We sell toys for children of six and over, and our range lacks a programmable toy humanoid robot.
We need one that walks, glides and turns across a room, worked from an infrared remote that is a separate job.

1. Volume: 100,000 a year. Factory cost: at most 14 US dollars, without cells, remote and box.
2. Size: 400 mm high, within 10 mm. Mass: at most 1.2 kg with cells.
3. Floor: hard and level. Speed: at least 0.15 m/s, forwards and back. It turns on the spot, and it also walks, with legs and arms swinging.
4. It must stay standing if the power fails in mid-step.
5. A child can pose it by hand. The arms rise forwards to level and spread sideways to at least 30°. The elbows bend at least 80° and the head turns at least 10° each way. The arms keep their pose against their own weight.
6. A push or pull of 70 N at the middle of a palm or on a sole, in any direction and any pose, must break nothing.
7. Supply: 6 V from AA cells, bought anywhere. A cell is at most 14.5 mm across and 50.5 mm long. Its plus pip is at most 5.5 mm across and at least 1.0 mm high, and its minus face is at least 7 mm across.
8. Toy safety to EN 71-1 and EN 62115. Cells are reached only with a tool, and whatever fastens the cover stays on it. One reversed cell must not be charged by the others. A blocked drive must not overheat.
9. The eyes show patterns of light, and the robot plays sounds. It senses a hand moved in front of its chest. One button switches it on and off, another starts the hand-sensing mode.
10. No screw heads may show from the front.

**Design reasoning**

## What the floor, the child and the price ask

Two load cases set the sizes. In use, the robot moves at most 1.2 kg. In a child's hands, every limb meets 70 N, which is six times its weight. The price excludes much else: six servos for hips, knees and ankles, at an assumed 2 dollars each, take 12 of the 14 dollars.

## Walking without balancing

A robot that lifts its feet needs those servos, and falls if they stop in mid-step. I keep both soles on the floor and put wheels in them. Two motors, one in each boot, then do everything. Together they glide, opposed they turn, and run by turns they draw one leg past the other.

Each boot stands on two 32 mm tyres at the heel and a 16 mm roller 84 mm further forward. At full stride the support still reaches 45 mm behind the shoulder line and 47 mm ahead of it. Both arms held forward (67 g each, estimated, centred 80 mm out) move the balance by only about 11 mm. The sole clears the floor by 1.8 mm, so this is a machine for hard floors.

## Keeping the soles flat and the legs opposed

A boot on a single knee pin would tip. Each thigh therefore has a rear link of the same 70 mm length, and pelvis, thigh, boot and link form a parallelogram. The hips swing 15° each way.

Nothing yet stops both legs from leaning the same way and letting the torso sink over them. A motor at the hips could hold them, at the price of a third gearbox. An acetal rocker in the pelvis does it instead: it joins the two hip cranks, so one leg goes back as the other advances.

A forced leg must not load that rocker. A 7 mm peg on the pelvis runs in a curved slot in the thigh, 13 mm from the hip axis, and ends the stride. A push square to the thigh puts 70 N × 70 mm / 13 mm = 377 N on it. If 70 N pushes both boots together, the rocker does carry load: 70 × 67.6 / (2 × 18.4) = 129 N at each ball.

Both thighs hang on one 4 mm shaft. A sideways push on a sole bends it to an estimated 1375 MPa, so it is hard-drawn spring wire, which springs back from about 1450 MPa.

## Two small motors in the boots

At the end of a stride, with all 1.2 kg over the hips, each foot must pull 11.8 N / 2 × tan 15° = 1.6 N. Without the boots, which stand on the floor and weigh about 0.35 kg together, it is still 1.1 N. A 130-size motor gives 0.7 mN m at its best efficiency. Three gear stages of 3 to 1, at 90% each, give 0.0007 × 27 × 0.73 / 0.016 = 0.86 N, which is too little. Four stages give 0.0007 × 81 × 0.66 / 0.016 = 2.3 N. At 10,000 rpm the wheels then turn at 123 rpm, or 0.2 m/s.

The gears are acetal, module 0.5, 12 and 36 teeth. Three turn on 2 mm steel pins, held at both ends by a two-piece acetal case, and the last is pressed on the 3 mm axle. The motor lies across the boot, 48 mm ahead of the axle. The case hangs on two pegs of the ABS boot, 91.5 mm apart. The rear peg sits in a round hole. The front one has a slot with 0.5 mm each way, because the two plastics shrink differently.

## Arms that swing, pose and give way

A push rod runs from each hip crank up to a lever at the shoulder. With reaches of 11.5 and 7.8 mm, the arm swings asin(11.5 × sin 15° / 7.8) = 22° each way, against its leg.

A rigid link would break when a child lifts the arm. The lever therefore drives the shoulder crank through a squeezed rubber ring, meant to slip at 0.2 N m. The arm's weight needs 0.067 × 9.81 × 0.08 = 0.053 N m.

Sideways, a sprung jaw rests on a twelve-sided hub. Its flats are 30° apart, so the arm rests at 10° and at 40°. The 9 N spring, levered 22.8 to 11.5 mm, presses 18 N on a corner 2.1 mm off centre: 0.038 N m before friction. The spread arm needs 0.053 × sin 40° = 0.034 N m. Arm twist, elbow, wrist and neck are held by rubber rings too.

## Four cells in the back

Four cells in series give 6 V. Cells in the boots would lower the weight, but they need two doors, and the motors already fill that space. They stand upright in the back behind one door, with a captive M3 screw in a threaded insert.

Two ribs flank each plus contact, 6.5 mm apart and 0.6 mm proud of it. A 5.5 mm pip, 1.0 mm high, passes between them and touches; a 7 mm minus face doesn't. A reversed cell thus opens the circuit.

Each cell lies in two V-shaped seats, which keep even one of 13.5 mm within 0.1 mm of the middle. A foam strip on the door, 4 mm thick, presses it in: the strip has 2.3 mm of room over a cell of 14.5 mm and 3.4 mm over one of 13.5 mm.

## Chest, face and wiring

The main board stands behind the chest with both switches, two infrared emitters and their receiver. A black baffle gives each emitter and the receiver its own chamber, so that the receiver sees only light from outside. Eighteen red lamps sit behind a smoked polycarbonate visor, and a 28 mm speaker in the back of the head.

One wire pair runs down each leg, five wires pass the neck, and the arms have none. The motor plugs are 7.3 mm across their corners and pass 8.3 and 8.4 mm holes at the hips. A motor at standstill draws 1 A, so each has a resettable fuse of 0.35 A. The power switch cuts the drives whatever the controller does.

## Shells, tools and shrinkage

At 100,000 a year, injection moulding pays for every plastic piece. Shells are ABS with 2.2 mm walls and 1.2° of draft; gears, cranks, bearing caps, elbow blocks and rear links are acetal, whose tools are cut for its greater shrinkage; tyres are TPE. Contacts are stamped brass. To save tools, both forearm halves, the elbow block, the knee plate and the whole foot drive are the same pieces left and right.

Shells part so that screws enter from behind or from the sides, mostly the inner ones. Snap fits would save assembly time, but I don't trust them at 70 N, so there are 54 tapping screws.

Large halves shrink unequally: 0.2% over the torso's 141 mm is 0.28 mm, more than two round fits absorb. One spigot locates the torso, a peg in a slot clocks it, and the other holes have 0.25 mm of room.

## Closing it up and servicing

Drives and thighs are closed first, then the boots round them. The pelvis closes round the hip shaft and cranks. The legs go on, and the motor plugs go in at the hips and are passed up the waist from the pelvis's open back, before the rear cover closes it. Board, arms, hips and head are laid into the torso front; caps hold the arms until the back goes on. The battery lead is long enough to plug in with the back lying alongside. The torso opens again with a screwdriver. Forearms and hands open once the plugs over their screws are out; a screw driven into a plug draws it. A leg comes off only after its motor is unplugged in the torso and its pressed hip cap and the clip behind it are prised out, and only then can its boot be opened, because the screws face the other leg. The head's glued ears overlap both halves, so they have to be prised off before it opens. Visor and baffle are glued too.

## Check against the brief

1. Cost: not costed, so the 14 dollars aren't shown; pieces, bought parts and assembly have to be priced before release. Two motors, no servos and shared tools serve it.
2. Height: met, 401.5 mm, and 404 mm in mid-stride, within 390 to 410 mm. Mass: about 1.0 kg estimated, to be weighed.
3. Speed: 0.2 m/s calculated; this, turning and walking are to be tested. Moves are timed without encoders, so long programs will drift.
4. Standing without power: expected on a level floor, to be tested, since the centre of mass is only estimated.
5. Pose: ranges met, with arms 105° forwards and 40° sideways, elbows 90° and head 15°, where 90°, 30°, 80° and 10° are asked. Holding is to be tested; the sideways hold is the closest.
6. 70 N: expected, to be tested. With the arm swung back, spread to 40° and pushed outwards, 155 mm from the outer bearing, the inner bearing cap takes 70 × 155 / 19.4 = 559 N. A crown of 3.3 mm would see about 194 MPa; acetal bears about 65. The crown is therefore 12.3 mm deep, between feet of 8.5 mm. Even as a bar that only rests on its two screws, 24 mm apart, it bends under 559 × 24 / 4 = 3354 N mm, and its section modulus of 60 mm³ makes that about 56 MPa. Each screw then pulls 280 N on its ABS boss, which is to be tested. The elbow stem reaches about 47 MPa, near ABS's yield, so the elbow block is acetal; how well its rubber rings grip is to be tested. The legs are to be tested: the hip shaft has little in hand, 5% on an estimate, so its stress has to be worked out in full and the shaft thickened if that comes out higher; and the rear link sees 470 N from a level push on a sole, but up to about 550 N from a slanting one at the heel's edge. In ABS it would fold at an estimated 535 N, so it is acetal, which is 1.4 times as strong and, at 2.7 against 2.3 GPa, 1.17 times as stiff. By the smaller ratio it folds at 535 × 2.7 / 2.3 = 628 N or more.
7. Cells: met for cells of full size. One of 14.5 mm has 0.1 mm of room in its channel, which the tool must keep, and one of 50.5 mm leaves its spring 55.8 − 50.5 = 5.3 mm. In a plain channel a thin one, 13.5 mm across, could shift sideways by over 0.5 mm, and a 5.5 mm pip would then catch on a rib. The V-shaped seats and the foam strip centre it; its contact is to be tested.
8. Tool access, captive screw and reversed cell: met by layout. The full standards: to be tested. Blocked drive: not assured yet. The fuse trips surely only at about twice its rating, 0.7 A, but half-used cells (5 V, 1.3 ohm) drive just 5 / (6 + 1.3) = 0.68 A through a blocked motor. It needs a smaller fuse or a time limit in the controller.
9. Lights, sound, sensing and buttons: planned, to be tested. Lamps, infrared parts, controller and fuses are chosen in outline but not in the model yet. Whether the chest's receiver also hears the remote, even from behind, is open until it is tried.
10. Hidden screws: met. A twisted forearm or a turned hand would show its screws, so six plugs, 2 mm thick, are pressed into the wells over them. The heels of the hands are 8 mm thick for that: 8 − 3.5 − 2.2 = 2.3 mm is left above their screws, where 6 mm would leave 0.3 mm.

design.py (build123d, millimetres) builds the pieces and their assembly, and ends with product, the parts list, where each made piece names the folder of its shop programs. Its other words: bodies: what moves as one, the first standing still; joins: how the copies of a body hold; joints: a tree, each at 0 in the pose drawn; stops: copies that meet at the end of a range; loops: pins that close a linkage; couples: gears, screws, belts and cables; followers: pushed along until they touch; rolls: how it runs on the floor; springs: their two ends; cables: drawn only; order: each copy with the way it comes from, and how far; show: about six seconds of the product at work; along: threaded on before the wire is fixed; yearly: how many are made in a year; spec: the ratings, loads, sizes and flows of such a product; turn: leaves its place by turning; drives: what moves each axis; tools: tool points with their payload. Part 1 of 4:

FILE: design.py
"""Programmable toy humanoid, 400 mm high. It faces +y; its right side is +x."""

import math
from bisect import bisect
from functools import cache
from itertools import accumulate

from build123d import *


# Moulding
WALL, DRAFT, PIN_DRAFT = 2.2, 1.2, 0.6
RIB_T, RIB_H = 1.3, 5
PAST = 0.6  # outer bodies run this far past the seam before they are trimmed
PLAY, PIN_PLAY, LEAD_IN = 0.2, 0.15, 0.6  # between moulded faces that move; round a pin or shaft; chamfers for assembly
FRONT, BACK, OUT, IN = Vector(0, 1, 0), Vector(0, -1, 0), Vector(1, 0, 0), Vector(-1, 0, 0)

# Bosses for 2.6 mm tapping screws
SCREW_D, PILOT_D, PILOT_DEEP, CLEAR_D = 2.6, 2.05, 18.5, 2.8
BOSS_D, SPIGOT_D, SPIGOT_H = 5.4, 4.6, 1.5
WELL_D, WELL_BOSS_D, WELL_FLOOR = 5.3, 8.2, 3.5
PLUG_UP, PLUG_T = 2.3, 2  # plugs over the screws of forearms and hands: height above the well's floor, thickness
SHELL_FLOAT = 0.25  # large shells shrink unequally: away from the spigot that locates them, a peg or screw may stand this far off its hole

# Axes
LEG_X, HIP_Y, HIP_Z, THIGH_L = 46, -4, 186, 70
LINK_Y, LINK_Z = -19.5, -5  # the rear link's pins, from hip and knee
SHOULDER_X, SHOULDER_Z, UPPER_ARM_L, FOREARM_L = 79, 297, 58, 65
STRIDE = 15
KNEE_Z = HIP_Z - THIGH_L * math.cos(math.radians(STRIDE))
STEP = THIGH_L * math.sin(math.radians(STRIDE))

LIFT, LIFT_RANGE = 10, (10, 40)
TWIST = {1: 0, -1: 0}
ELBOW, ELBOW_RANGE = {1: 41, -1: 40}, (0, 90)
WRIST = {1: -25, -1: 12}
NECK_RANGE = 15
ARM_SWING = (-105.5, 105.5)  # from hanging, until the arm meets its epaulette

# Head: radius and height of its outline; heights are from the floor
HEAD_Z = 362
HEAD = [(0, 401.5), (14, 399.8), (25.5, 393.5), (33, 384), (36.5, 372), (37.2, 360), (36.3, 348), (33.3, 338), (27.5, 330.2), (14, 327)]
BAND_H = 1.5
BAND = [(16, 382.2, 3), (21, 385, 3), (46, 383, 0), (46, 345, 0), (35, 346, 0), (30, 368, 1), (14, 375.8, 45)]
BAND_EDGE = [(-9, 344, 0), (-23, 368.5, 0), (-45, 371, 0), (-45, 343, 0)]  # seen from the side, it ends along this line
VISOR = [(26, 331, 7), (29, 370, 40), (25.5, 389.5, 16)]  # it ends above the chin, whose lip would be too thin to fill
VISOR_RIM_Y, VISOR_RIM_T, VISOR_TAB = 13.5, 1.4, (27.6, 355, 371)  # the tabs: inner x, bottom, top
EAR_R, EAR_SEAT_R, EAR_SEAT_X, EAR_TIP_X, EAR_STEM_D = 14.5, 16.3, 39.5, 45, 7
HEAD_SLOTS, HEAD_SLOT_W, SOUND_SLIT_W = [(366.5, 15), (358.5, 23), (350.5, 15)], 2.6, 1.2  # height, length; sound slits in their floors
HEAD_DIMPLES, CHIN_GROOVE = (341.5, 379.3), (335, 335.8)
HEAD_SCREWS = [(0, 394.5), (0, 324.5)]
NECK_R, NECK_BEAD_R, NECK_FLANGE_R, NECK_FLOOR_Z, NECK_FLANGE_Z = 17.5, 19, 21, 319.5, 315.1

# Torso: height, half width, depth in front, depth behind, fullness
TORSO = [(201.7, 49.3, 34.5, 30, 4), (216, 51, 36.5, 33, 4), (240, 53, 39, 36, 3.6), (258, 54, 41.3, 35, 3.4), (276, 54.5, 43.3, 30, 3.4),
         (296, 55, 43.5, 28, 3.7), (309, 55, 41, 27, 4), (321.5, 54.5, 35.5, 26, 4)]
TORSO_FOOT_R, TORSO_TOP_R = 4, 7
BELLY_DEEP = 1.7  # belly and flanks lie behind the chest plate and the belt
BELLY = [(0, 217.5, 0), (30, 217.5, 20), (48, 226, 8), (62, 232, 0), (62, 312, 0), (53, 300, 0), (33.5, 249.5, 2), (16, 244.8, 120), (0, 244.8, 0)]
FLANK_Y, FLANK = 7, [((33.5, 35.7, 249.5), (30, 33.5, 218), (50.5, 23, 240))]  # the flanks fall away from the belly along a crease
PANEL, PANEL_DEEP = [(32, 280, 3), (38, 301, 1)], 1.1
BAR, BAR_H = [(38.5, 297.5, 2), (38, 312.5, 4)], 2.6
BAR_BEVELS = [((34, 44, 298), (38.5, 40.3, 298), (38, 38.3, 312)), ((0, 46.2, 300), (30, 45.5, 300), (0, 43.6, 297.5))]
GESTURE_Z, GESTURE_W, GESTURE_Y = 300.7, 14.5, 47.7
POWER_Z, POWER_AF, POWER_Y = 269, 16.5, 44.5
SENSOR_Z, SENSORS = 287.6, [(-11, 7.2), (0, 8), (11, 7.2)]  # place, opening
CHEST_DIMPLES = [(-28, 273.5), (28, 273.5), (0, 209)]
TORSO_RIBS, TORSO_PEGS = (222.5, 237), [(-41, 211), (41, 211)]
TORSO_SCREWS = [(-52, 317), (52, 317), (-48.3, 260), (48.3, 260)]
TORSO_DATUM = TORSO_SCREWS[1]  # its spigot locates the shells, and the peg across from it clocks them in a slot
# Facets are given by three points each
BACK_PACK = [((4, -55, 305), (-4, -55, 305), (4, -51.5, 250)), ((4, -55, 305), (42, -46, 305), (4, -51.5, 250)),
             ((4, -55, 305), (42, -46, 305), (36, -26, 323)), ((36, -26, 323), (0, -26, 323), (36, -5, 331)),
             ((0, 0, 331.2), (40, 0, 331.2), (0, -20, 330.6)), ((42, -46, 305), (52.5, -34, 303), (38.5, -25, 323)),
             ((52.5, -34, 303), (54.3, 0, 309), (39.5, 0, 331)), ((52.5, -34, 303), (52, -34, 283), (53.3, 0, 303)),
             ((42, -46, 305), (52.5, -34, 303), (35, -44.2, 257)), ((52, -34, 283), (35, -44.2, 254), (50, -5, 262)),
             ((0, -51.2, 244), (20, -51.2, 244), (0, -44, 223)), ((10, -50.3, 252), (35, -44.4, 252), (15, -42, 222)),
             ((0, -44, 223), (20, -44, 223), (0, -34, 212)), ((35, -44.2, 250), (21, -36, 214), (40, -5, 235)),
             ((0, 0, 208), (20, 0, 208), (0, -30, 209))]
COLLAR = [((0, 0, 331.2), (40, 0, 331.2), (0, 20, 330.6)), ((0, 7, 331), (40, 7, 331), (0, 24, 319)),
          ((39.5, 0, 331), (48, 0, 318.4), (38.5, 20, 331)), ((0, 0, 314), (40, 0, 314), (0, 20, 314.6))]
TROUGH = [(22, NECK_FLOOR_Z, 9), (34, 331, 0), (34, 345, 0)]
TROUGH_BREAK_Y, TROUGH_FALL = 24, 12
EPAULETTE = [(35, 283, 6), (56.2, 283, 6), (74.8, 321.8, 4), (56, 323.8, 40), (35, 322.8, 6)]
EPAULETTE_Y, EPAULETTE_EDGE, ARM_SOCKET_R, ARM_SOCKET_RISE = (22, 17), 3.2, 23.2, 1.4  # the socket stands high, so that the arm's disc passes under the tip

# Battery bay, for AA cells (IEC R6: 14.5 x 50.5)
CELL_D, CELL_L, CELL_PITCH, CELL_Y = 14.3, 50.3, 15.7, -33.5
BAY_X, BAY_Z, BAY_FLOOR = 31.2, (253.6, 310.2), 26.1
DOOR_X, DOOR_Z, DOOR_T = 32.6, (252.3, 311.8), 1.7
LUG_W, LUG_T, DOOR_SCREW_Z, LUG_FLOOR = 13, 1.6, 247.5, 45
DOOR_SWING = 0.9  # room behind its upper edge
DOOR_SLIT = (19, 28.5, 308.3)  # from, to, height
DOOR_TAB_X, DOOR_TAB_W, DOOR_TAB_L = 15.5, 6, 1.8
DOOR_RIBS, DOOR_RIB_T, DOOR_RIB_END = (268, 296), 1, CELL_D / 2 - CELL_Y + 0.3  # they hold the cells in their channels
STRIP, STRIP_RIBS, STRIP_Y = (56, 8), (279.5, 284.5), 43  # a foam strip on two lower ribs presses the cells into their seats
CELL_MAX_D, CELL_SEAT_H = 14.5, 4.6
DOOR_SCREW_L, DOOR_WAIST_L, DOOR_WAIST_D, DOOR_LIP_D, INSERT_SUNK = 8, 5, 2.3, 2.5, 3  # a captive M3 screw

# Pelvis: a barrel across the hips
PELVIS_X, PELVIS_R, PELVIS_END_R, PELVIS_AXIS, PELVIS_TOP = 28.7, 29.5, 25, (-2, 193), 201.6
WAIST_X, WAIST_Y, WAIST_FLANGE_Y, WAIST_Z = 25.2, 17, 20, (204.6, 207)
PELVIS_REAR_PANEL = [(0, 185, 0), (12, 185.4, 0), (21.5, 201.6, 0)]
PELVIS_FRONT_PANEL = [(0, 175.5, 18), (15.8, 180.5, 12), (20, 201.6, 0)]
PELVIS_SHIELD, PELVIS_NOTCH = [(13.5, 186, 7), (15.5, 200, 1)], (17.6, 191.5, 2.4)  # the notches: x, height, diameter
PANEL_TAPER, PELVIS_SCREW_Z = 10, 196.3
LINK_EYE_D, LINK_W, LINK_TOP_X = 9, 18, 42

# Upper arm, from the shoulder: height, half width, half depth, fullness
UPPER_ARM = [(-46.6, 16, 15, 2.8), (-37, 17.8, 18, 2.7), (-20, 20.8, 20.8, 2.6), (-7, 22, 21.8, 2.5), (22, 22, 21.8, 2.3)]
UPPER_ARM_SCREWS = [(0, 0), (0, -27)]
FRONT_DISC = [(0, 23.6, 0), (5, 23.2, 12), (8, 21.6, 0), (9, 22.2, 0.5), (11.2, 21.8, 0.8), (12, 19.9, 0), (13.8, 19.5, 0.6), (14.8, 17, 0), (15.2, 12, 0), (0, 12, 0)]
REAR_RING = [(8, 24, 0), (8.6, 20.2, 0.5), (10.2, 19.9, 0.6), (12.5, 24, 0)]

# Forearm, from the elbow: height, half depth, half width, fullness
FOREARM = [(-FOREARM_L, 17.5, 18, 2.4), (-58, 19.2, 19.7, 2.4), (-45, 20.5, 21, 2.4), (-28, 19.2, 19.7, 2.5), (-16, 13.7, 17, 2.8), (-6, 8.8, 15, 3)]
CUFF_R, CUFF_ANGLE = 14.6, 42  # the bevel at the wrist
FOREARM_SCREWS = [(0, -46)]
ELBOW_R, ELBOW_X, BLOCK_X = 11, 21.5, 7.5

# Hand, from the wrist: its back lies at +x
PALM = [(-22, 14.3, 13, 4), (-11, 14.5, 14, 3.8), (-0.1, 13.5, 13, 3.2)]
FINGER = [(9.5, -21.5), (7.5, -28), (0.5, -35.5), (-10, -39), (-20.5, -40)]
FINGER_SHORT = 0.88  # the outer two fingers end at this share of the curve
FINGER_W, FINGER_T, FINGER_PITCH, FINGER_GROOVE_D = 6, 4.2, 7, 3.2
THUMB, THUMB_Y = [(-2.4, -5.3), (-8.5, -9), (-12.5, -17), (-11.5, -28)], 10.6
THUMB_ROOT = [(0, -2.8, 0), (0, -7.6, 0), (-8.6, -9.1, 0), (-6, -6.2, 0), (-3, -4.6, 0), (-3, -3.1, 0)]
KNUCKLES, KNUCKLE_WEB = (13.9, -22, -15, 10), [(0, -21, 0), (0, -21.95, 0), (9.7, -23.2, 0), (9.7, -21, 0)]  # half width, bottom, top, height
HEEL_OF_HAND_H, KNUCKLE_GROOVE = 8, (-14.6, -13.8)
HEEL_OF_HAND, HAND_SCREW = [(-13.4, -2.8, 2), (9, -2.8, 0), (9, -7.4, 0), (6.2, -7.4, 0), (6.2, -20, 2), (-13.4, -20, 2)], (-3, -12)

# Thigh, from the hip: height, rear, front, half width outside and inside, fullness
THIGH = [(-88, -12, 21, 18.5, 18.5, 3), (-78, -21, 25, 20.5, 20.5, 3), (-57, -25, 26.5, 21.5, 21.5, 3), (-45, -25.5, 26, 22.5, 24, 2.8), (-35, -25.8, 25.5, 27.5, 26, 2.5),
         (-24, -25.8, 25, 29.3, 25.5, 2.3), (-12, -24.5, 24, 26, 25, 2.4), (13.5, -22, 22.5, 21.5, 24, 2.5)]
THIGH_INNER_X, CAP_SEAT_X, CAP_SEAT_LEAN = 16.7, 16, 13
THIGH_HEEL_Z, TONGUE_X, TONGUE_R = -53, 14.8, 13
THIGH_SCREWS, THIGH_JOINTS = [(-18, -44), (14, -33)], (9.7, 0)  # where their bosses meet, inward of the seam: only the slim one crosses the link
KNEE_PLATE = [(-79, 5.6, 27.2), (-73, 6.8, 28.8), (-65, 8.5, 29.4), (-54, 10.8, 29.6), (-53.2, 11, 29), (-52.4, 11.1, 29.7), (-49.2, 11.8, 29.5), (-47.5, 12.2, 28.4)]  # height, half width, front
KNEE_PLATE_T, KNEE_TAB_T, KNEE_TAB_L, KNEE_RIBS = 4.2, 1.6, 2.2, [(-71, 24.6), (-56, 25.3)]  # the ribs behind it: height, front
KNEE_TABS = [(KNEE_PLATE[0][0], -1, 3.5, 20.5), (KNEE_PLATE[-1][0], 1, 5.5, 23.2)]  # root, down or up, half width, front

# Boot, from the floor under the knee. Levels: height, its rise along y, and the corners (x, y, radius)
SOLE_Z = 1.8
SOLE = [(SOLE_Z, 0, [(0, -73, 0), (19, -70.5, 24), (29.5, -50, 40), (33, -10, 60), (33, 24, 30), (21.5, 63, 10), (9, 69, 15), (0, 69.5, 0)]),
        (23.3, -0.145, [(0, -64, 0), (22.5, -61.5, 14), (30, -43, 40), (33, -10, 60), (33, 24, 30), (21.5, 63, 10), (9, 69, 15), (0, 69.5, 0)])]
VAMP = [(10, 0, [(0, -42, 0), (27, -41, 3), (30, -8, 30), (29.3, 17, 4), (0, 18, 0)]), (46, 0, [(0, -42, 0), (23.8, -41, 3), (26, -8, 30), (25, 17, 4), (0, 18, 0)])]
INSTEP = [(9, 0, [(0, 10, 0), (28.5, 11, 4), (29.5, 27, 20), (25.2, 46, 4), (0, 48, 0)]), (63, -0.64, [(0, 10, 0), (22.5, 11, 4), (26, 27, 20), (24.2, 45, 4), (0, 47, 0)])]
TOE = [(8, 0, [(0, 37, 0), (25.6, 38, 3), (20.6, 58, 3), (0, 60, 0)]), (60, -0.62, [(0, 37, 0), (24.3, 38, 3), (19.8, 57.5, 3), (0, 59.5, 0)])]
TOE_CAP = [(6, 0, [(0, 49, 0), (21.6, 50, 2.5), (17.7, 62.5, 7), (8, 66.7, 12), (0, 67.2, 0)]), (58.5, -0.62, [(0, 49, 0), (21, 50, 2.5), (17.2, 62, 7), (8, 66.2, 12), (0, 66.7, 0)])]
HEEL = [(21, 0, [(0, -59, 0), (22.4, -56.7, 1), (28.5, -41, 2), (28.5, -34, 1), (0, -33, 0)]),
        (39, 0, [(0, -62, 0), (24.2, -59, 1), (28.3, -41, 2), (28.2, -34, 1), (0, -33, 0)]),
        (65.5, 0, [(0, -45, 0), (17.5, -44, 1), (22.4, -39.5, 2), (22.4, -34, 1), (0, -33, 0)])]
CALF = [((0, -27.3, 101), (4.5, -27, 101), (4.5, -35, 64)), ((4.5, -27, 101), (4.5, -35, 64), (31, -12, 82)), ((4.5, -35, 64), (31, -12, 82), (21, -17, 50)),
        ((13, -21, 101), (31, -12, 82), (24, -8, 103)), ((31, -12, 82), (31.3, 8, 80), (24, -8, 103)), ((31, -12, 82), (31.3, 8, 80), (23, -10, 50)),
        ((0, 26.3, 96), (8, 25.5, 96), (8, 23.5, 50)), ((8, 25.5, 96), (8, 24, 62), (30.5, 12, 82)), ((8, 24, 62), (30.5, 12, 82), (21, 12, 48)),
        ((0, -14, 107), (0, 14, 97), (20, 14, 96.3)), ((0, 0, 33), (0, 20, 33), (20, 0, 34)), ((0, -30, 104.5), (0, 0, 104.5), (20, 0, 103.8))]
KNUCKLE = [((0, -29.5, 116), (14, -29, 116), (0, -29.5, 108)), ((0, -29.5, 108), (14, -29, 108), (0, -26.5, 99)), ((0, -29.5, 115.5), (14, -29, 115.1), (0, -17, 119)),
           ((13, -29, 116), (13, -29, 100), (18, -22, 116)), ((18, -22, 116), (18, -22, 100), (18.5, -10, 116)), ((0, -10, 90), (0, -10, 120), (20, -10.6, 120)),
           ((0, -30, 96), (0, -10, 96), (20, -10, 96.6))]
CHEEK_X, CHEEK_R = 28.5, 11.5
ANKLE, ANKLE_AT = [(0, 33, 0), (7, 32.6, 0), (7.6, 31.8, 0), (9.5, 31.8, 0), (10, 32.5, 0), (12.5, 32, 1), (15.5, 22, 0), (16.2, 15, 0), (0, 15, 0)], (-2, 46)
BOOT_ROOMS = [(-55.5, -22, 20, 38, 20.5), (-49, -20, 20, 33.5, 24), (-41, -28, 36, 61, 2), (4, 16, 36, 48, 17.5), (8, 22, 12, 23, 25.6)]  # rear, front, bottom, top, half width
BOOT_RIBS = [(-30, 30, 58.5, 13), (-30, 30, 87, 17), (-60, -30, 49, 10)]  # rear, front, height, from the seam
BOOT_SCREWS = [(-27, 66), (-63.5, 14), (41, 23.8), (14, 72)]
BOOT_DATUM = BOOT_SCREWS[1]  # the heel's spigot locates the halves, and the gear case's front peg clocks them in a slot

# Electrics
BOARD_T, MAIN_BOARD, MAIN_BOARD_Y, MAIN_BOARD_Z = 1.6, (64, 64), 29.5, 278  # y: the face that carries the switches
BOARD_SCREWS, BOARD_HOLE_D, BOARD_CORNER = [(x, z) for x in (-21, 21) for z in (259, 304)], 2.9, 3
SOCKETS = {"battery": (0, 250.5), "right motor": (12, 250.5), "left motor": (-12, 250.5), "speaker": (-11.5, 305.5), "eyes": (11.5, 305.5)}  # JST, on the board's back
EYE_SOCKET, SOCKET_PITCH, BATTERY_PITCH, WIRE_D = (12, 352.5), 2, 2.5, 1.1
EYE_BOARD, EYE_BOARD_Y, EYE_Z, EYE_MASK_T = (46, 28), 18.5, 360, 1.5
EYE_SCREWS, EYE_X, DOT_PITCH, DOT_D = [(0, EYE_Z - 9), (0, EYE_Z + 9)], 14, (4.8, 4.2), 2.8
DOTS = [(side * EYE_X + column * DOT_PITCH[0], row * DOT_PITCH[1]) for side in (-1, 1) for column in (-1, 0, 1) for row in (-1, 0, 1)]
SPEAKER_D, SPEAKER_H, SPEAKER_Y, SPEAKER_Z = 28, 5, 30.5, 358.5
SWITCH_W, SWITCH_BODY_H, SWITCH_H, PLUNGER_D, SWITCH_TRAVEL, SWITCH_PINS = 6, 3.5, 7, 3.5, 0.25, (7.4, 4.5)
LATCH_W, LATCH_BODY_H, LATCH_H, LATCH_STEM, LATCH_TRAVEL, LATCH_STAYS_IN = 7, 7.2, 12, 3, 2.5, 1.5  # the self-locking power switch, 7 x 7
LATCH_PINS, LATCH_HOLE_D = [(column * 2.54, row * 2.5) for row in (-1, 1) for column in (-1, 0, 1)], 0.9
BUTTON_SEAT_Y, BUTTON_WALL, BUTTON_FREE, BUTTON_GRIP = 38.6, 1.3, 0.4, 2
BAFFLE, BAFFLE_WALL, BAFFLE_ROOF_Y, BAFFLE_TOP_Y = (31, 8.6), 1.1, 38.2, 41.6  # its box stands on the board
BUTTON_FLANGE_Y = BUTTON_SEAT_Y - BUTTON_FREE - BUTTON_WALL
CRUSH, CRUSH_RIB_D = 0.2, 0.9  # a pressed peg is this much larger than the circle inside the ribs of its hole
CONTACT_T, CONTACT_W, CONTACT_H, TAG_W, TAG_L, TAG_SLOT, TAG_BEND_R = 0.4, 6, 11.5, 3, 3.5, 1, 0.4
GUARD_GAP, GUARD_W, GUARD_H, GUARD_PROUD = 6.5, 0.8, 8.2, 1  # ribs beside each plus contact: an IEC R6 cell's pip passes between them, its minus end doesn't
STRAP_W = 3  # a bridge contact's strap passes over these ribs
CELL_X = [(k - 1.5) * CELL_PITCH for k in range(4)]
CELL_SPRING = dict(wire=0.5, outer=5.2, active_coils=4, free_length=9.5, fitted_length=BAY_Z[1] - BAY_Z[0] - 2 * CONTACT_T - CELL_L)
NECK_LUG, NECK_RING = (7, 25), (35, 2.5)  # the stop's width and reach; the greased ring's bore and cord

# Walking linkage
HIP_SHAFT_D, CLIP_X, CLIP_T, CLIP_GROOVE_D, CLIP_POCKET = 4, 13, 0.6, 3.2, (-5, 5, -13, 5)
CLIP_GROOVE_W, CLIP_GROOVE_X, HIP_SHAFT_CHAMFER, COVER_JOINT_Y = CLIP_T + 0.05, LEG_X + CLIP_X + 0.1, 0.4, 10
HIP_SHAFT_L = 2 * (LEG_X + CLIP_X + 2.5)
CRANK_X, CRANK_T, CRANK_SLEEVE_D, CRANK_JOURNAL_D, CRANK_HEX_R, CRANK_END_X = 12, 4, 10.6, 9.2, 4.5, 38
BALL_REACH, BALL_D, BALL_W, ROD_REACH, LEVER_REACH = 19, 6, 4, 11.5, 7.8
CRANK_ARM = [(0, 4.7, 0), (ROD_REACH + 2, 3.9, 3), (ROD_REACH + 4.2, 1.9, 0), (BALL_REACH, 1.2, 0)]  # reach, half depth, corner radius
ROCKER_L, ROCKER_W, ROCKER_TIP_W, ROCKER_T, ROCKER_POST_D = 32, 13, 9.6, 4.4, 6.4
ROCKER_SHOULDER_D, ROCKER_WASHER_D, PIVOT_WASHER_D = 8.6, 8, 6
BALL_Y, BALL_RISE = BALL_REACH * math.cos(math.radians(STRIDE)), BALL_REACH * math.sin(math.radians(STRIDE))
ROCKER_Y, ROCKER_FLOAT, ROCKER_TILT = HIP_Y + BALL_Y, BALL_REACH - BALL_Y, math.degrees(math.atan2(BALL_RISE, CRANK_X))
ROD_X, ROD_T, ROD_W, ROD_EYE_D, ROD_PIN_D = 20.5, 3, 6.5, 8.6, 4.6
TOP_PIN_D, TOP_PIN_GRIP, TOP_PIN_HEAD = 3, 3.6, (5.4, 1)  # the knurled pin at the rod's upper eye
ROD_L = math.hypot(SHOULDER_Z - HIP_Z, HIP_Y + ROD_REACH + LEVER_REACH)
PELVIS_SCREWS, PELVIS_JOINT_X = [(-4.5, 205), (2.5, 174)], 7
PELVIS_WIRE_AT, THIGH_WIRE_AT, WIRE_HOLE_D = (-10.5, 177.3), (-5.9, -9), 8.4  # a JST PH plug, 7.3 across its corners, passes
STOP_D, STOP_REACH, STOP_ANGLE, STOP_SWEEP = 7, 13, -25, 2 * STRIDE - 1  # a peg on each side of the pelvis runs in a slot of the thigh and ends its stride both ways
LINK_PIN_D, LINK_PIN_L, LINK_BAR_D, LINK_BAR_L, KNEE_PIN_D, KNEE_PIN_L = 3, 26, 5, 100, 4, 50
LINK_RECESS, LINK_WINDOW_Z = (-12.3, -14), -19  # its floor meets the pelvis's bar at the end of the stride
LINK_BACK = [(-4.2, -1), (-3, -7), (5.4, -27), (5.4, -46), (-4.8, -57.5), (-4.8, -THIGH_L)]  # the link's rear face, bent round the thigh's screw
LINK_FRONT = [(0.2, -1), (2, -7.5), (13, -26), (13, -45.3), (-0.4, -60.3), (-0.4, -THIGH_L)]
LINK_POCKET, LINK_WEB, LINK_SKEW_Z = [(2.9, -14.5), (7.5, -26.6), (7.5, -43.5), (10.9, -43.5), (10.9, -26.6), (4.1, -14.5)], 2.6, (-12, -28)
LINK_RIB_Z = -26.6  # a rib across the upper bend keeps the flanges from folding, and the lower bend is solid
CAP_PEGS, CAP_PEG_D = [(-10, -23), (10, -23)], 3.6

# Arm joints
SHOULDER_SHAFT_D, SHOULDER_RIB_X, SHOULDER_RIB_T, SHOULDER_COLLAR_D, LEVER_T = 13, 36, 1.6, 16.5, 4.5
SHOULDER_WEB, SHOULDER_POCKET = 2.6, 5.4
BEARING_SCREW_Z, BEARING_CAP_T, BEARING_CAP_H, BEARING_FOOT_H = 12, 3, 19, 8.5  # the feet rise past the bore, so that no thin leg bends beside it
BEARING_SCREWS = [(side * SHOULDER_RIB_X, SHOULDER_Z + up * BEARING_SCREW_Z) for side in (1, -1) for up in (1, -1)]
LEVER_X = ROD_X + ROD_T / 2 + 0.1
HUB_R, HUB_FLATS, HUB_T, HUB_RAMP = 8.3, 12, 11, 1.2  # the ramp pushes the sprung jaw aside as the hub goes in
JAW_PIVOT, JAW_T, JAW_PEG_D, JAW_SPRING_Z, JAW_SPRING_X = (11.4, 9.3), 3.8, 3, -13.5, 6.5
JAW_SPRING = dict(wire=0.7, outer=5, active_coils=6, free_length=11.5, fitted_length=9.7)
STEM_D, STEM_FLANGE_D, RING_CORD, RING_GAP = 10, 15.5, 1.5, 1.15  # friction rings are squeezed into this gap
TWIST_STEM_D, TWIST_COLLAR_R = 13, 7.3  # the elbow block's stem and the collar under the arm's end
WRIST_SLOTS, TWIST_SLOTS = [(-1.2, 1.2)], [(-3.4, -1.6), (1.6, 3.4)]  # they core the stems out: from, to
PALM_PAD_Y, PALM_PAD_Z, PALM_RIB_Y, PALM_RIB_Z = 7, -3.6, 3, -10.5  # a pad and two ribs carry the wrist's stem into the back of the hand
ELBOW_POST_D, ELBOW_HUB_X, ELBOW_SCREW_X = 5.8, BLOCK_X - RING_GAP, 9.5
ELBOW_LUG_R, ELBOW_LUG_ANGLE, ELBOW_STOP_T = (6.4, 8.6), 90, 2

# Foot drive: 130 motor, four stages of 12 to 36 teeth, 81 to 1
MODULE, PINION_TEETH, WHEEL_TEETH, TOOTH_SHIFT, BACKLASH, STAGES = 0.5, 12, 36, 0.3, 0.09, 4
GEAR_SPACING, STAGE_RATIO = MODULE * (PINION_TEETH + WHEEL_TEETH) / 2, WHEEL_TEETH / PINION_TEETH
GEAR_T, OUTPUT_GEAR_T, PINION_T, GEAR_STEP, GEAR_PIN_D, GEAR_PIN_L, GEAR_BOSS_D = 2.2, 3, 3.5, 2.7, 2, 14, 4.3
TYRE_D, WHEEL_D, WHEEL_W, WHEEL_X, AXLE_D, AXLE_L, AXLE_Y = 32, 27, 5, 20.9, 3, 46, -33
TYRE_STRETCH, TYRE_LUGS, TYRE_LUG_W, TYRE_LUG_H = 0.4, 8, 3.4, 0.8  # lugs on each side of the rim
CASE_X, CASE_ROOM, CASE_WALL, CASE_R = 10.2, 6.2, 1.7, 11.5  # the case's seam from the boot's; the room to each side of it
MOTOR_D, MOTOR_FLATS, MOTOR_L, MOTOR_SHAFT_D, MOTOR_SHAFT_L, MOTOR_BOSS_D, MOTOR_Y = 20.1, 15.1, 25, 2, 9, 6.1, STAGES * GEAR_SPACING
MOTOR_SCREWS, CRADLE_L, MOTOR_CAP_DEEP, MOTOR_CAP_WALL = [MOTOR_Y + side * 14.8 for side in (-1, 1)], 14, 4.5, 1.2  # along y from the axle
MOTOR_CAP_X, MOTOR_CAP_WINDOW = CASE_ROOM + CASE_WALL + MOTOR_L - MOTOR_CAP_DEEP, (16.4, 10.6)  # the window clears both tags and a rear bearing of 10
CASE_SCREWS, CASE_MOUNTS, MOUNT_PEG_D, EAR_T, LID_EAR_T = (-14.3, MOTOR_SCREWS[1]), (-21.5, MOTOR_Y + 22), 3, 2, 2.8
MOUNT_FLOAT = 0.5  # the rear peg locates the case, and the front one has this much room each way in a slot
ROLLER_D, ROLLER_W, ROLLER_Y, ROLLER_PIN_L = 16, 10, 51, 35
AXLE_Z, AXLE_CHAMFER, FIRST_GEAR_X, MOTOR_TAB_X = TYRE_D / 2, 0.3, 0.7 - CASE_ROOM, 6.6


# ---- Shapes for moulded halves. "way" is the pull; u runs across the seam's plane, z up, h along the pull ----


def tan(degrees):
    return math.tan(math.radians(degrees))


def polar(radius, degrees):
    return radius * math.cos(math.radians(degrees)), radius * math.sin(math.radians(degrees))


def spot(way, u, z, h=0):
    return way * h + (Vector(u, 0, z) if way.Y else Vector(0, u, z))


def both_sides(half):
    """A whole outline from its right half."""
    return [*half, *((-u, *rest) for u, *rest in reversed(half) if u)]


def oblong(u0, u1, z0, z1, radius=0):
    return [(u0, z0, radius), (u1, z0, radius), (u1, z1, radius), (u0, z1, radius)]


def polygon(sides, radius, start=0, z=0, fillet_r=0):
    return [(u, z + v, fillet_r) for u, v in (polar(radius, start + 360 * k / sides) for k in range(sides))]


def sector(inner, outer, middle, angle):
    """A piece of a ring."""
    turns = [middle + angle * (k / 4 - 0.5) for k in range(5)]
    return [(*polar(radius, turn), radius if 0 < k < 4 else 0) for radius, row in ((outer, turns), (inner, turns[::-1])) for k, turn in enumerate(row)]


def ring(points, radii):
    """A closed wire through the points, each corner rounded by its radius."""
    stops = []
    for a, b, c, radius in zip(points[-1:] + points, points, points[1:] + points[:1], radii):
        back, on = (a - b).normalized(), (c - b).normalized()
        half = math.radians(back.get_angle(on)) / 2
        run = min(radius / math.tan(half), 0.49 * (a - b).length, 0.49 * (c - b).length)
        rise = run * math.tan(half) * (1 / math.sin(half) - 1)
        stops.append((b + back * run, b + (back + on).normalized() * rise, b + on * run) if radius else (b,))
    arcs = [Edge.make_three_point_arc(*stop) if len(stop) > 1 else None for stop in stops]
    lines = [Edge.make_line(stop[-1], after[0]) for stop, after in zip(stops, stops[1:] + stops[:1])]
    return Wire([edge for pair in zip(arcs, lines) for edge in pair if edge])


def grown(corners, by):
    """The outline (u, v, radius) with each side moved outward."""
    around = list(zip(corners[-1:] + corners, corners, corners[1:] + corners[:1]))
    turn, out = math.copysign(1, sum(b[0] * c[1] - c[0] * b[1] for _, b, c in around)), []
    for a, b, c in around:
        m, n = (Vector(q[1] - p[1], p[0] - q[0]).normalized() * turn for p, q in ((a, b), (b, c)))
        shift = (m + n) * (by / (1 + m.dot(n)))
        out.append((b[0] + shift.X, b[1] + shift.Y, b[2] and max(b[2] + by * math.copysign(1, m.cross(n).Z * turn), 0.3)))
    return out


def prism(way, corners, low, high, grow=0, draft=DRAFT, true_at=None):
    """A drafted extrusion from h = low to high. It narrows along the pull; with a negative draft it widens."""
    ends = [(h, grown(corners, grow - (h - (low if true_at is None else true_at)) * tan(draft))) for h in (low, high)]
    return Solid.make_loft([ring([spot(way, u, z, h) for u, z, _ in end], [c[2] for c in end]) for h, end in ends], ruled=True)


def post(way, u, z, d, low, high, draft=PIN_DRAFT):
    """A round prism, d across at its low end."""
    base, radius = Plane(spot(way, u, z, low), x_dir=spot(way, 0.6, 0.8), z_dir=way), d / 2
    return Solid.make_cone(radius, radius - (high - low) * tan(draft), high - low, base) if draft else Solid.make_cylinder(radius, high - low, base)


def long_post(way, u, z, d, room, toward, low, high, draft=PIN_DRAFT):
    """A post drawn out by room at each end, along its line to the point toward."""
    with BuildSketch() as outline:
        SlotCenterToCenter(2 * room, d)
    base = Plane(spot(way, u, z, low), x_dir=spot(way, *toward) - spot(way, u, z), z_dir=way)
    return Solid.extrude_taper(base * outline.face(), way * (high - low), draft)


def spun(profile, at, along, across):
    """The profile (radius, height, corner radius) turned about an axis."""
    at, along, across = Vector(at), Vector(along), Vector(across)
    return Solid.revolve(Face(ring([at + across * r + along * h for r, h, _ in profile], [c[2] for c in profile])), 360, Axis(at, along))


def turned(way, u, z, profile):
    return spun(profile, spot(way, u, z), way, spot(way, 0.6, 0.8))


def beyond(way, h=0):
    """All that lies further along the pull than h."""
    return prism(way, oblong(-500, 500, -500, 500), h, h + 500, draft=0)


def behind(way, h=0):
    return beyond(-way, -h)


def facets(way, planes, inside, inset=0, edge=1.5):
    """A block cut by facet planes, each moved in by inset, its edges rounded. Halves that pull along y are mirrored about x = 0."""
    block, edge = beyond(way, -PAST), 0 if inset else edge
    planes = [[Vector(side * x, y, z) for x, y, z in plane] for plane in planes for side in ((1, -1) if way.Y else (1,))]
    for a, b, c in planes:
        normal = (b - a).cross(c - a).normalized()
        normal *= math.copysign(1, normal.dot(a - Vector(inside)))
        if any(normal.dot(Vector(v) - a) > 1e-3 - inset - edge for v in block.vertices()):
            block = block.split(Plane(a - normal * (inset + edge), z_dir=normal), keep=Keep.BOTTOM).solid()
    return block.offset_3d([], edge, kind=Kind.ARC) if edge else block


def stack(levels, inset=0, bevel=0, crown=4):
    """The half at +x of a body that runs straight from level to level. Its top is crowned and bevelled, its bottom drafted."""
    def level(z, rise, corners, way, lean, narrower=0, lower=0):
        whole = grown([*corners, *((-x, y, r) for x, y, r in corners[-2:0:-1])], -inset - narrower)
        half = [(x if 0 < n < len(corners) - 1 else -PAST, y, r) for n, (x, y, r) in enumerate(whole[:len(corners)])]
        return ring([Vector(x, y, z - lower + rise * y + way * (inset * math.hypot(1, rise) + x * tan(lean))) for x, y, _ in half], [c[2] for c in half])

    bevel = bevel - 0.6 * inset
    top = [level(*levels[-1], -1, crown, lower=bevel), level(*levels[-1], -1, crown, narrower=bevel)] if bevel > 0.5 else [level(*levels[-1], -1, crown)]
    return Solid.make_loft([level(*levels[0], 1, DRAFT), *(level(*each, 0, 0) for each in levels[1:-1]), *top], ruled=True)


def section(way, z, u0, u1, high, fullness, lean, tilt):
    """Half an outline across z: fullness 2 is an ellipse, 4 nearly square. Its sides lean in by the draft."""
    middle, half, turns = (u0 + u1) / 2, (u1 - u0) / 2, [k * math.pi / 280 for k in range(281)]
    rises = [abs(math.sin(t)) ** (2 / fullness) if 0 < k < 280 else 0 for k, t in enumerate(turns)]
    lean = min(lean * high, 0.6 * half)
    fine = [(middle + (half - lean * r) * math.copysign(abs(math.cos(t)) ** (2 / fullness), math.cos(t)), (high + PAST) * r - PAST) for t, r in zip(turns, rises)]
    run = [0, *accumulate(map(math.dist, fine, fine[1:]))]
    marks = [(bisect(run, s := run[-1] * k / 14) - 1, s) for k in range(1, 14)]
    flat = [fine[0], *([p + (q - p) * (s - run[i]) / (run[i + 1] - run[i]) for p, q in zip(fine[i], fine[i + 1])] for i, s in marks), fine[-1]]
    points = [spot(way, u, z + tilt * h, h) for u, h in flat]
    ends = [spot(way, -lean, tilt * up * high, up * high).normalized() * (run[-1] / 14) for up in (1, -1)]
    return Wire([Edge.make_spline(points, ends, parameters=list(range(15)), scale=False), Edge.make_line(points[-1], points[0])])


def closed(row, next_row, depth, dome):
    """Rows that close an end over depth, as a dome or as a flat face with an edge of that radius."""
    rows = []
    for f in (0.12, 0.2, 0.3, 0.4, 0.5, 0.6, 0.7, 0.8, 0.87, 0.93, 0.97, 0.99, 1):
        rise, (part, edge) = depth * (1 - math.sqrt(1 - f * f)), (f, 0) if dome else (1, abs(depth) * (1 - f))
        _, u0, u1, high, fullness = row if dome else (a + (b - a) * rise / (next_row[0] - row[0]) for a, b in zip(row, next_row))
        middle = (u0 + u1) / 2
        rows.append((row[0] + rise, middle + (u0 - middle) * part + edge, middle + (u1 - middle) * part - edge, high * part - edge, fullness))
    return rows


def evenly(rows, count):
    """Rows at even steps on curves that pass through the given ones without overshoot."""
    steps = [math.hypot(b[0] - a[0], max(abs(q - p) for p, q in zip(a[1:4], b[1:4]))) for a, b in zip(rows, rows[1:])]
    rates = [[(q - p) / step for p, q in zip(a, b)] for a, b, step in zip(rows, rows[1:], steps)]
    slopes = [rates[0], *([2 * p * q / (p + q) if p * q > 0 else 0 for p, q in zip(a, b)] for a, b in zip(rates, rates[1:])), rates[-1]]
    run, out = [0, *accumulate(steps)], []
    for s in (run[-1] * i / (count - 1) for i in range(count)):
        k = min(bisect(run, s), len(steps)) - 1
        t, step = (s - run[k]) / steps[k], steps[k]
        out.append([(1 + 2 * t) * (1 - t) ** 2 * a + t * (1 - t) ** 2 * step * p + t * t * (3 - 2 * t) * b + t * t * (t - 1) * step * q
                    for a, b, p, q in zip(rows[k], rows[k + 1], slopes[k], slopes[k + 1])])
    return out


def flow(way, rows, inset, bottom, top, count=24):
    """A smooth half body through rows (z, u0, u1, height, fullness). bottom, top: (depth, is it a dome)."""
    def moved(k, i):
        a, b = rows[max(k - 1, 0)], rows[min(k + 1, len(rows) - 1)]
        return rows[k][i] + inset * math.hypot(1, (b[i] - a[i]) / (b[0] - a[0])) * (1 if i == 1 else -1)

    laid = [(row[0], moved(k, 1), moved(k, 2), moved(k, 3), row[4]) for k, row in enumerate(rows)]
    low = closed((laid[0][0] + inset, *laid[0][1:]), laid[1], max(bottom[0] - inset, 1), bottom[1])
    high = closed((laid[-1][0] - inset, *laid[-1][1:]), laid[-2], -max(top[0] - inset, 1), top[1])
    laid, wires = evenly([*low, *laid[1:-1], *high[::-1]], count), []
    laid[1:-1] = [[(p + 2 * q + r) / 4 for p, q, r in zip(*three)] for three in zip(laid, laid[1:], laid[2:])]  # faired
    for k, row in enumerate(laid):
        a, b = laid[max(k - 1, 0)], laid[min(k + 1, count - 1)]
        steep = min(math.hypot(1, max(abs(b[1] - a[1]), abs(b[2] - a[2])) / (b[0] - a[0])), 4)
        wires.append(section(way, *row, tan(DRAFT) * steep, tan(DRAFT) * (1 - 2 * k / (count - 1))))
    return Solid.make_loft(wires)


def surface_at(body, way, u, z):
    """How far along the pull the body reaches over (u, z)."""
    return max(point.dot(way) for point, _ in body.find_intersection_points(Axis(spot(way, u, z), way)))


def dimple(body, way, u, z):
    h = surface_at(body, way, u, z)
    return turned(way, u, z, [(0, h - 0.6, 0), (0.9, h - 0.6, 0), (2.6, h + 1.4, 0), (0, h + 1.4, 0)])


def pilot(way, u, z, low=0):
    return post(way, u, z, PILOT_D + 0.02, low - 1, low + PILOT_DEEP)


def screw_boss(way, u, z, low=0):
    """A boss that stands on the inside of a shell and ends at h = low, with its pilot hole."""
    return post(way, u, z, BOSS_D, low or -1, 60, -PIN_DRAFT) - pilot(way, u, z, low)


def spigot(way, u, z, h=0):
    """The end of a screw boss, which locates in the other half."""
    end = h - SPIGOT_H + 0.1
    return turned(way, u, z, [(PILOT_D / 2 + 0.1, h, 0), (PILOT_D / 2 + 0.3, end, 0), (SPIGOT_D / 2 - 0.3, end, 0), (SPIGOT_D / 2, end + 0.3, 0), (SPIGOT_D / 2, h, 0)])


def well_boss(way, u, z):
    return post(way, u, z, WELL_BOSS_D, -3, 70, -PIN_DRAFT)


def well(way, u, z, low=0, locates=True):
    """Socket for the spigot, clearance hole and the counterbore in which the screw's head sits. One that doesn't locate has a coarse hole and no socket."""
    socket, coarse, floor = SPIGOT_D / 2 + 0.05, SCREW_D / 2 + SHELL_FLOAT, low + WELL_FLOOR
    hole = [(socket, low - 1, 0), (socket, low + SPIGOT_H, 0), (CLEAR_D / 2, low + SPIGOT_H, 0), (CLEAR_D / 2, floor, 0)] if locates else [(coarse, low - 1, 0), (coarse, floor, 0)]
    return turned(way, u, z, [(0, low - 1, 0), *hole, (WELL_D / 2, floor, 0), (WELL_D / 2 + 70 * tan(PIN_DRAFT), floor + 70, 0), (0, floor + 70, 0)])


def pin_hole(way, u, z, d, low, high, draft=0):
    """A blind bore for a pin, d across at its end, with a lead-in."""
    mouth = d / 2 + (high - low) * tan(draft)
    return turned(way, u, z, [(0, low - 0.5, 0), (mouth + 0.8, low - 0.5, 0), (mouth, low + 0.3, 0), (d / 2, high, 0), (0, high, 0)])


def countersink(way, u, z, d, low):
    """The lead-in of a hole of diameter d that starts at h = low and runs along the pull."""
    return post(way, u, z, d + 2 * LEAD_IN + 1, low - 0.5, low + LEAD_IN + 0.3, 45)


def crush_hole(way, u, z, d, low, high, lead_in=0):
    """A hole with three ribs that give way to a peg of diameter d."""
    ribs = [post(-way, u + du, z + dz, CRUSH_RIB_D, -high, -low, lead_in) for du, dz, _ in polygon(3, (d - CRUSH + CRUSH_RIB_D) / 2)]
    return post(way, u, z, d + PLAY, low, high, 0).cut(*ribs)


def half_bore(at, along, d, length):
    """A bearing that lies in the seam, half in each shell."""
    return Solid.make_cylinder(d / 2, length, Plane(at, x_dir=Vector(along).cross(Vector(1, 1, 1)), z_dir=along))


def ring_ramps(way, z, up, bore):
    """Chamfers on the bore and seam edges of a wall whose face lies at z. They ease a friction ring in as the half closes."""
    deep, reach = 0.45, bore / 2 + 3
    cone = Solid.make_cone(bore / 2 - 0.3, bore / 2 + 2 * deep, 2 * deep + 0.3, Plane((0, 0, z - up * (deep + 0.3)), x_dir=-way, z_dir=(0, 0, up)))
    wedge = [(h * sum(way), z + up * rise, 0) for h, rise in ((-1.5, -2 * deep), (3, deep), (-1.5, deep))]
    return [cone, prism(OUT if way.Y else FRONT, wedge, -reach, reach, draft=0)]


def both_ways(way, corners, high, draft=DRAFT):
    """A prism that is drafted to each side of the parting plane."""
    return prism(way, corners, 0, high, draft=draft).fuse(prism(-way, corners, 0, high, draft=draft)).clean()


def other_hand(piece):
    return mirror(piece, about=Plane.YZ)


# ---- Outer bodies. With an inset, each gives the room inside it ----


@cache
def skull(inset):
    outline = Edge.make_spline([(r, 0, z) for r, z in HEAD], [(1, 0, 0), (-1, 0, -0.12)])
    places = [k / 16 for k in range(17)]
    points = [outline @ t + Vector((outline % t).Z, 0, -(outline % t).X) * inset for t in places]
    side = Edge.make_spline(points, [outline % 0, outline % 1])
    foot = Vector(0, 0, points[-1].Z)
    face = Face(Wire([side, Edge.make_line(points[-1], foot), Edge.make_line(foot, points[0])]))
    return Solid.revolve(face, 360, Axis.Z)


@cache
def head_skin(side, inset):
    """side: 1 the front half, -1 the rear one."""
    way, neck, seat = FRONT * side, NECK_R - inset, EAR_SEAT_X - inset
    collar = [(neck, NECK_FLANGE_Z - 4, 0), (neck - 1, 335, 0)] if inset else [
        (NECK_R - 3, NECK_FLANGE_Z - 2.15, 0), (NECK_FLANGE_R, NECK_FLANGE_Z - 2, 0), (NECK_FLANGE_R, NECK_FLANGE_Z - 0.2, 0), (NECK_R, NECK_FLANGE_Z, 0), (NECK_R, NECK_FLOOR_Z + 0.05, 0),
        (NECK_BEAD_R, NECK_FLOOR_Z + 0.15, 0), (NECK_BEAD_R, NECK_FLOOR_Z + 1.2, 0), (NECK_R, NECK_FLOOR_Z + 1.8, 0), (NECK_R, 335, 0)]
    with BuildPart() as skin:
        add(skull(inset))
        if side < 0:
            band = (skull(inset - BAND_H) & prism(way, both_sides(BAND), -2, 45, -inset)) - prism(OUT, BAND_EDGE, -50, 50, inset, 0)
            add(band - prism(way, oblong(-20, 20, 370, 390), -3, 45, draft=-DRAFT) if inset else band)  # its narrow middle is solid
        add(spun([(0, collar[0][1], 0), *collar, (0, 335, 0)], (0, 0, 0), (0, 0, 1), -way))
        add([spun([(0, 25, 0), (EAR_SEAT_R + 1 - inset, 25, 0), (EAR_SEAT_R - inset, seat - 1, 0.8), (0, seat, 0)], (0, 0, HEAD_Z), out, -way) for out in (OUT, IN)])
        add(behind(way, -PAST), mode=Mode.SUBTRACT)
    return skin.part


@cache
def torso_core(side, inset):
    rows = [(z, -w, w, front if side > 0 else rear, n) for z, w, front, rear, n in TORSO]
    return flow(FRONT * side, rows, inset, (TORSO_FOOT_R, False), (TORSO_TOP_R, False), 36)


@cache
def back_pack(inset):
    return facets(BACK, BACK_PACK, (0, -20, 280), inset)


def epaulettes(way, inset):
    pads = [prism(way, [(side * x, z, r) for x, z, r in EPAULETTE], -2 * PAST, EPAULETTE_Y[way.Y < 0] - inset, -inset, 4, 0) for side in (1, -1)]
    return [pad.fillet(EPAULETTE_EDGE - inset, pad.faces().sort_by(Axis((0, 0, 0), way))[-1].edges()) for pad in pads]

def torso_hollows(way, inset):
    """The trough round the neck and the sockets of the arms."""
    return [prism(way, both_sides(TROUGH), -2, 70, inset, -0.7, 0), prism(way, both_sides(TROUGH), TROUGH_BREAK_Y - 8, 70, inset, -TROUGH_FALL, TROUGH_BREAK_Y)][:1 if way.Y > 0 else 2] + [
        post(way, side * SHOULDER_X, SHOULDER_Z + ARM_SOCKET_RISE, 2 * (ARM_SOCKET_R + inset), -2, 25, -DRAFT) for side in (1, -1)]


@cache
def torso_front_skin(inset):
    belly = prism(FRONT, both_sides(BELLY), FLANK_Y - inset, 60, inset, -4, 38)
    panel = prism(FRONT, both_sides(PANEL), 34, 52, inset, -20, 42)
    bar, chest = prism(FRONT, both_sides(BAR), 28, 49, -inset, 14, 41), (0, 10, 305)
    frame = oblong(-GESTURE_W / 2, GESTURE_W / 2, GESTURE_Z - GESTURE_W / 2, GESTURE_Z + GESTURE_W / 2, 1.5)
    with BuildPart() as skin:
        add(torso_core(1, inset))
        add([belly - (torso_core(1, inset + BELLY_DEEP) & facets(FRONT, FLANK, chest, inset, 0)), panel - torso_core(1, inset + PANEL_DEEP)], mode=Mode.SUBTRACT)
        add(bar & torso_core(1, inset - BAR_H) & facets(FRONT, BAR_BEVELS, chest, inset, 0))
        add(prism(FRONT, frame, 36, GESTURE_Y - 0.8 - inset, 1.5 - inset, 10, GESTURE_Y - 0.8))
        add([facets(FRONT, COLLAR, (0, 3, 320), inset), *epaulettes(FRONT, inset)])
        add(torso_hollows(FRONT, inset), mode=Mode.SUBTRACT)
    return skin.part


def door_outline():
    lug = [(LUG_W / 2, DOOR_SCREW_Z - LUG_W / 2, LUG_W / 2), (LUG_W / 2, DOOR_Z[0], 0.5)]
    return both_sides([*lug, (DOOR_X, DOOR_Z[0], 1), (DOOR_X, DOOR_Z[1], 1)])


@cache
def torso_rear_skin(inset):
    with BuildPart() as skin:
        add(torso_core(-1, inset))
        add(back_pack(inset))
        add(epaulettes(BACK, inset))
        add(torso_hollows(BACK, inset), mode=Mode.SUBTRACT)
        for outline, play, deep, low in ((door_outline(), 0.15, DOOR_T + 0.05, 38.8), (oblong(-DOOR_X, DOOR_X, DOOR_Z[1] - 6, DOOR_Z[1], 1), 0.1, DOOR_T + DOOR_SWING, 30)):
            floor = back_pack(inset).moved(Pos(0, 1.3 * deep, 0)) if inset else back_pack(deep)
            add(prism(BACK, outline, low, 60, inset + play, -DRAFT, 46) - floor, mode=Mode.SUBTRACT)
        add(prism(BACK, oblong(-BAY_X, BAY_X, *BAY_Z, 0.5), BAY_FLOOR - inset, 60, inset, -PIN_DRAFT, BAY_FLOOR), mode=Mode.SUBTRACT)
        add(post(BACK, 0, DOOR_SCREW_Z, LUG_W - 3.6 + 2 * inset, LUG_FLOOR - inset, 60, -DRAFT), mode=Mode.SUBTRACT)
    return skin.part


@cache
def pelvis_barrel(inset):
    end, crown = PELVIS_X - inset, PELVIS_R - inset
    profile = [(0, -end, 0), (PELVIS_END_R - inset, -end, 2.5 - inset * 0.9), (crown - 0.6, -14, 70), (crown, 0, 0), (crown - 0.6, 14, 70), (PELVIS_END_R - inset, end, 2.5 - inset * 0.9), (0, end, 0)]
    return spun(profile, (0, *PELVIS_AXIS), OUT, (0, 0, 1))


def stop_peg(inset):
    y, z = polar(STOP_REACH, STOP_ANGLE)
    radius, root, end = STOP_D / 2 - inset, PELVIS_X - WALL - 1, LEG_X - THIGH_INNER_X + WALL + LEAD_IN - inset
    tip = radius - (end - root) * tan(PIN_DRAFT)
    return turned(OUT, HIP_Y + y, HIP_Z + z, [(0, root, 0), (radius, root, 0), (tip, end - LEAD_IN, 0), (tip - LEAD_IN, end, 0), (0, end, 0)])


@cache
def pelvis_skin(inset):
    waist = oblong(-WAIST_Y, WAIST_Y, 190, WAIST_Z[1] + 2 * inset) if inset else both_sides([
        (WAIST_Y, 190, 0), (WAIST_Y, WAIST_Z[0], 0), (WAIST_FLANGE_Y - 1, WAIST_Z[0], 0), (WAIST_FLANGE_Y, WAIST_Z[0] + LEAD_IN, 0), (WAIST_FLANGE_Y, WAIST_Z[1], 0)])
    stub_end = LINK_TOP_X - LINK_W / 2 - PLAY
    with BuildPart() as skin:
        add(pelvis_barrel(inset) & prism(OUT, oblong(-50, 50, 100, PELVIS_TOP), -PAST, 40, -inset, PIN_DRAFT))
        add(prism(OUT, waist, -PAST, WAIST_X - inset, -inset, PIN_DRAFT))
        add(stop_peg(inset))
        if inset < WALL:  # the seat of the links' bar is solid
            add(post(OUT, HIP_Y + LINK_Y, HIP_Z + LINK_Z, LINK_EYE_D + 0.5 - 2 * inset, 8, stub_end - inset, 1))
    return skin.part


@cache
def upper_arm_skin(side, inset):
    way = FRONT * side
    with BuildPart() as skin:
        add(flow(way, [(z, -w, w, deep, n) for z, w, deep, n in UPPER_ARM], inset, (4, False), (21.5, True)))
        if side > 0 and not inset:
            add(turned(way, 0, 0, FRONT_DISC))
        if side < 0:
            add(post(way, 0, 0, 24, REAR_RING[2][1] - inset, 30, -20) if inset else turned(way, 0, 0, REAR_RING), mode=Mode.SUBTRACT)
    return skin.part


@cache
def forearm_skin(inset):
    end, radius = ELBOW_X - inset, ELBOW_R - inset
    face = [(0, end, 0)] if inset else [(7.3, end, 0), (6.9, end - 0.6, 0), (5.8, end - 0.6, 0), (5.4, end, 0), (0, end, 0)]
    cuff = [(CUFF_R + rise * tan(CUFF_ANGLE) - inset / math.cos(math.radians(CUFF_ANGLE)), rise - FOREARM_L, 0) for rise in (-2, FOREARM_L)]
    with BuildPart() as skin:
        add(flow(OUT, [(z, -deep, deep, w, n) for z, deep, w, n in FOREARM], inset, (2.5, False), (3, False)))
        add(spun([(0, cuff[0][1], 0), *cuff, (0, 0, 0)], (0, 0, 0), (0, 0, 1), IN), mode=Mode.INTERSECT)
        add(turned(OUT, 0, 0, [(0, -PAST, 0), (radius + 0.2, -PAST, 0), (radius - 0.2, end - 3.5, 2), (radius - 2.2, end, 0.6), *face]))
        if inset:
            add(prism(OUT, oblong(-5.5, 5.5, -15, -5), -PAST, 14.5 - inset))
    return skin.part


@cache
def thigh_body(side, inset):
    """side: 1 the outer half, -1 the inner one."""
    return flow(OUT * side, [(z, rear, front, outer if side > 0 else inner, n) for z, rear, front, outer, inner, n in THIGH], inset, (5, False), (16, True), 28)


def cap_seat_x(z):
    return CAP_SEAT_X - z * tan(CAP_SEAT_LEAN)


def cap_seat(inset=0):
    """All that lies outside the slanted seat of the hip cap."""
    return Pos(CAP_SEAT_X, 0, 0) * Rot(0, -CAP_SEAT_LEAN, 0) * beyond(OUT, -inset)


@cache
def thigh_skin(side, inset):
    way, knee = OUT * side, -THIGH_L
    hollow = [(-45, THIGH_HEEL_Z + 2, 0), (-4, THIGH_HEEL_Z - 1, 2), (3, knee - 12, 2), (26, knee - 17.8, 0), (26, knee - 35, 0), (-45, knee - 35, 0)]
    relief = [(-20, knee + TONGUE_R, 0), (TONGUE_R, knee + TONGUE_R, TONGUE_R), (TONGUE_R + 0.5, knee - 14, 0), (20, knee - 30, 0), (-20, knee - 30, 0)]
    with BuildPart() as skin:
        add(thigh_body(side, inset))
        add(prism(way, hollow, -2, 35, inset, -DRAFT, 0), mode=Mode.SUBTRACT)
        add(post(way, 0, knee, 2 * (TONGUE_R - inset), -PAST, TONGUE_X + 1, DRAFT))
        add(prism(way, relief, TONGUE_X - inset, 35, inset, -DRAFT), mode=Mode.SUBTRACT)
        if side > 0:
            add(cap_seat(inset), mode=Mode.SUBTRACT)
            add(prism(way, oblong(*CLIP_POCKET, 4), CLIP_X - inset, 35, inset, -DRAFT), mode=Mode.SUBTRACT)
        else:
            add(post(way, 0, 4, 2 * (27 + inset * 0.6), THIGH_INNER_X - inset, 35, -28), mode=Mode.SUBTRACT)
            add(prism(way, oblong(-45, LINK_RECESS[0], LINK_RECESS[1], 30, 2), -2, 35, inset, -DRAFT, 0), mode=Mode.SUBTRACT)
    return skin.part


@cache
def boot_skin(inset):
    cheek = [(0, 10, 0), (CHEEK_R - inset, 10, 0), (CHEEK_R - 0.6 - inset, CHEEK_X - 3.5 - inset, 2), (CHEEK_R - 3.2 - inset, CHEEK_X - 0.4 - inset, 1.5), (0, CHEEK_X - inset, 0)]
    ankle = [(0, 31.8 - inset, 0), (12.5 - inset, 31.8 - inset, 0), (15.4 - inset, 22, 0), (16.1 - inset, 10, 0), (0, 10, 0)] if inset else ANKLE
    with BuildPart() as skin:
        add(stack(SOLE, inset, 1, DRAFT))
        add([stack(VAMP, inset, 2.5), stack(INSTEP, inset, 2.5), stack(TOE, inset, 2), stack(TOE_CAP, inset, 1.5), stack(HEEL, inset, 0, 2)])
        add([facets(OUT, CALF, (5, 0, 75), inset), facets(OUT, KNUCKLE, (5, -20, 108), inset)])
        add([turned(OUT, 0, KNEE_Z, cheek), prism(OUT, oblong(-10.5, 9, 90, KNEE_Z - 1, 2), 10, 22.5 - inset, -inset), turned(OUT, *ANKLE_AT, ankle)])
        if inset:
            add([prism(OUT, oblong(*room, 2), -PAST, wide + WALL - inset) for *room, wide in BOOT_ROOMS])
    return skin.part


def beside(spine, by, places):
    return [spine @ t + Vector((spine % t).Z, 0, -(spine % t).X) * by for t in places]


def digit(path, y, share=1, thick=FINGER_T):
    """A finger along the path (x, z), its ends and edges rounded."""
    spine = Edge.make_spline([(x, y, z) for x, z in path])
    inner, outer = (beside(spine, by, [share * k / 10 for k in range(11)]) for by in (thick / 2, -thick / 2))
    outline = [*(Edge.make_spline(side, [spine % 0, spine % share]) for side in (inner, outer)),
               *(Edge.make_three_point_arc(inner[k], spine @ t + (spine % t) * (on * thick / 2), outer[k]) for k, t, on in ((0, 0, -1), (-1, share, 1)))]
    with BuildPart() as finger:
        extrude(Face(Wire(outline)), FINGER_W / 2, both=True)
        fillet(finger.edges().filter_by(Plane.XZ), FINGER_T * 0.47)
    return finger.part


def digit_groove(path, y):
    """The hollow along a finger's inner side, open at its tip."""
    spine = Edge.make_spline([(x, y, z) for x, z in path])
    points = beside(spine, FINGER_T / 2 + 0.2, (0.1, 0.25, 0.4, 0.55, 0.7, 0.85, 1))
    line = Edge.make_spline([*points, points[-1] + (spine % 1) * FINGER_T])
    return Solid.sweep(Face(Wire.make_circle(FINGER_GROOVE_D / 2, Plane(line @ 0, x_dir=FRONT, z_dir=line % 0))), line)


@cache
def palm_skin(inset):
    return flow(OUT, [(z, -w, w, high, n) for z, w, high, n in PALM], inset, (4, False), (2, False), 20)


# ---- Head ----


def head_openings():
    """The seats for the ears' stems."""
    return [half_bore(out * 30 + Vector(0, 0, HEAD_Z), out, EAR_STEM_D + 0.1, 15) for out in (OUT, IN)]
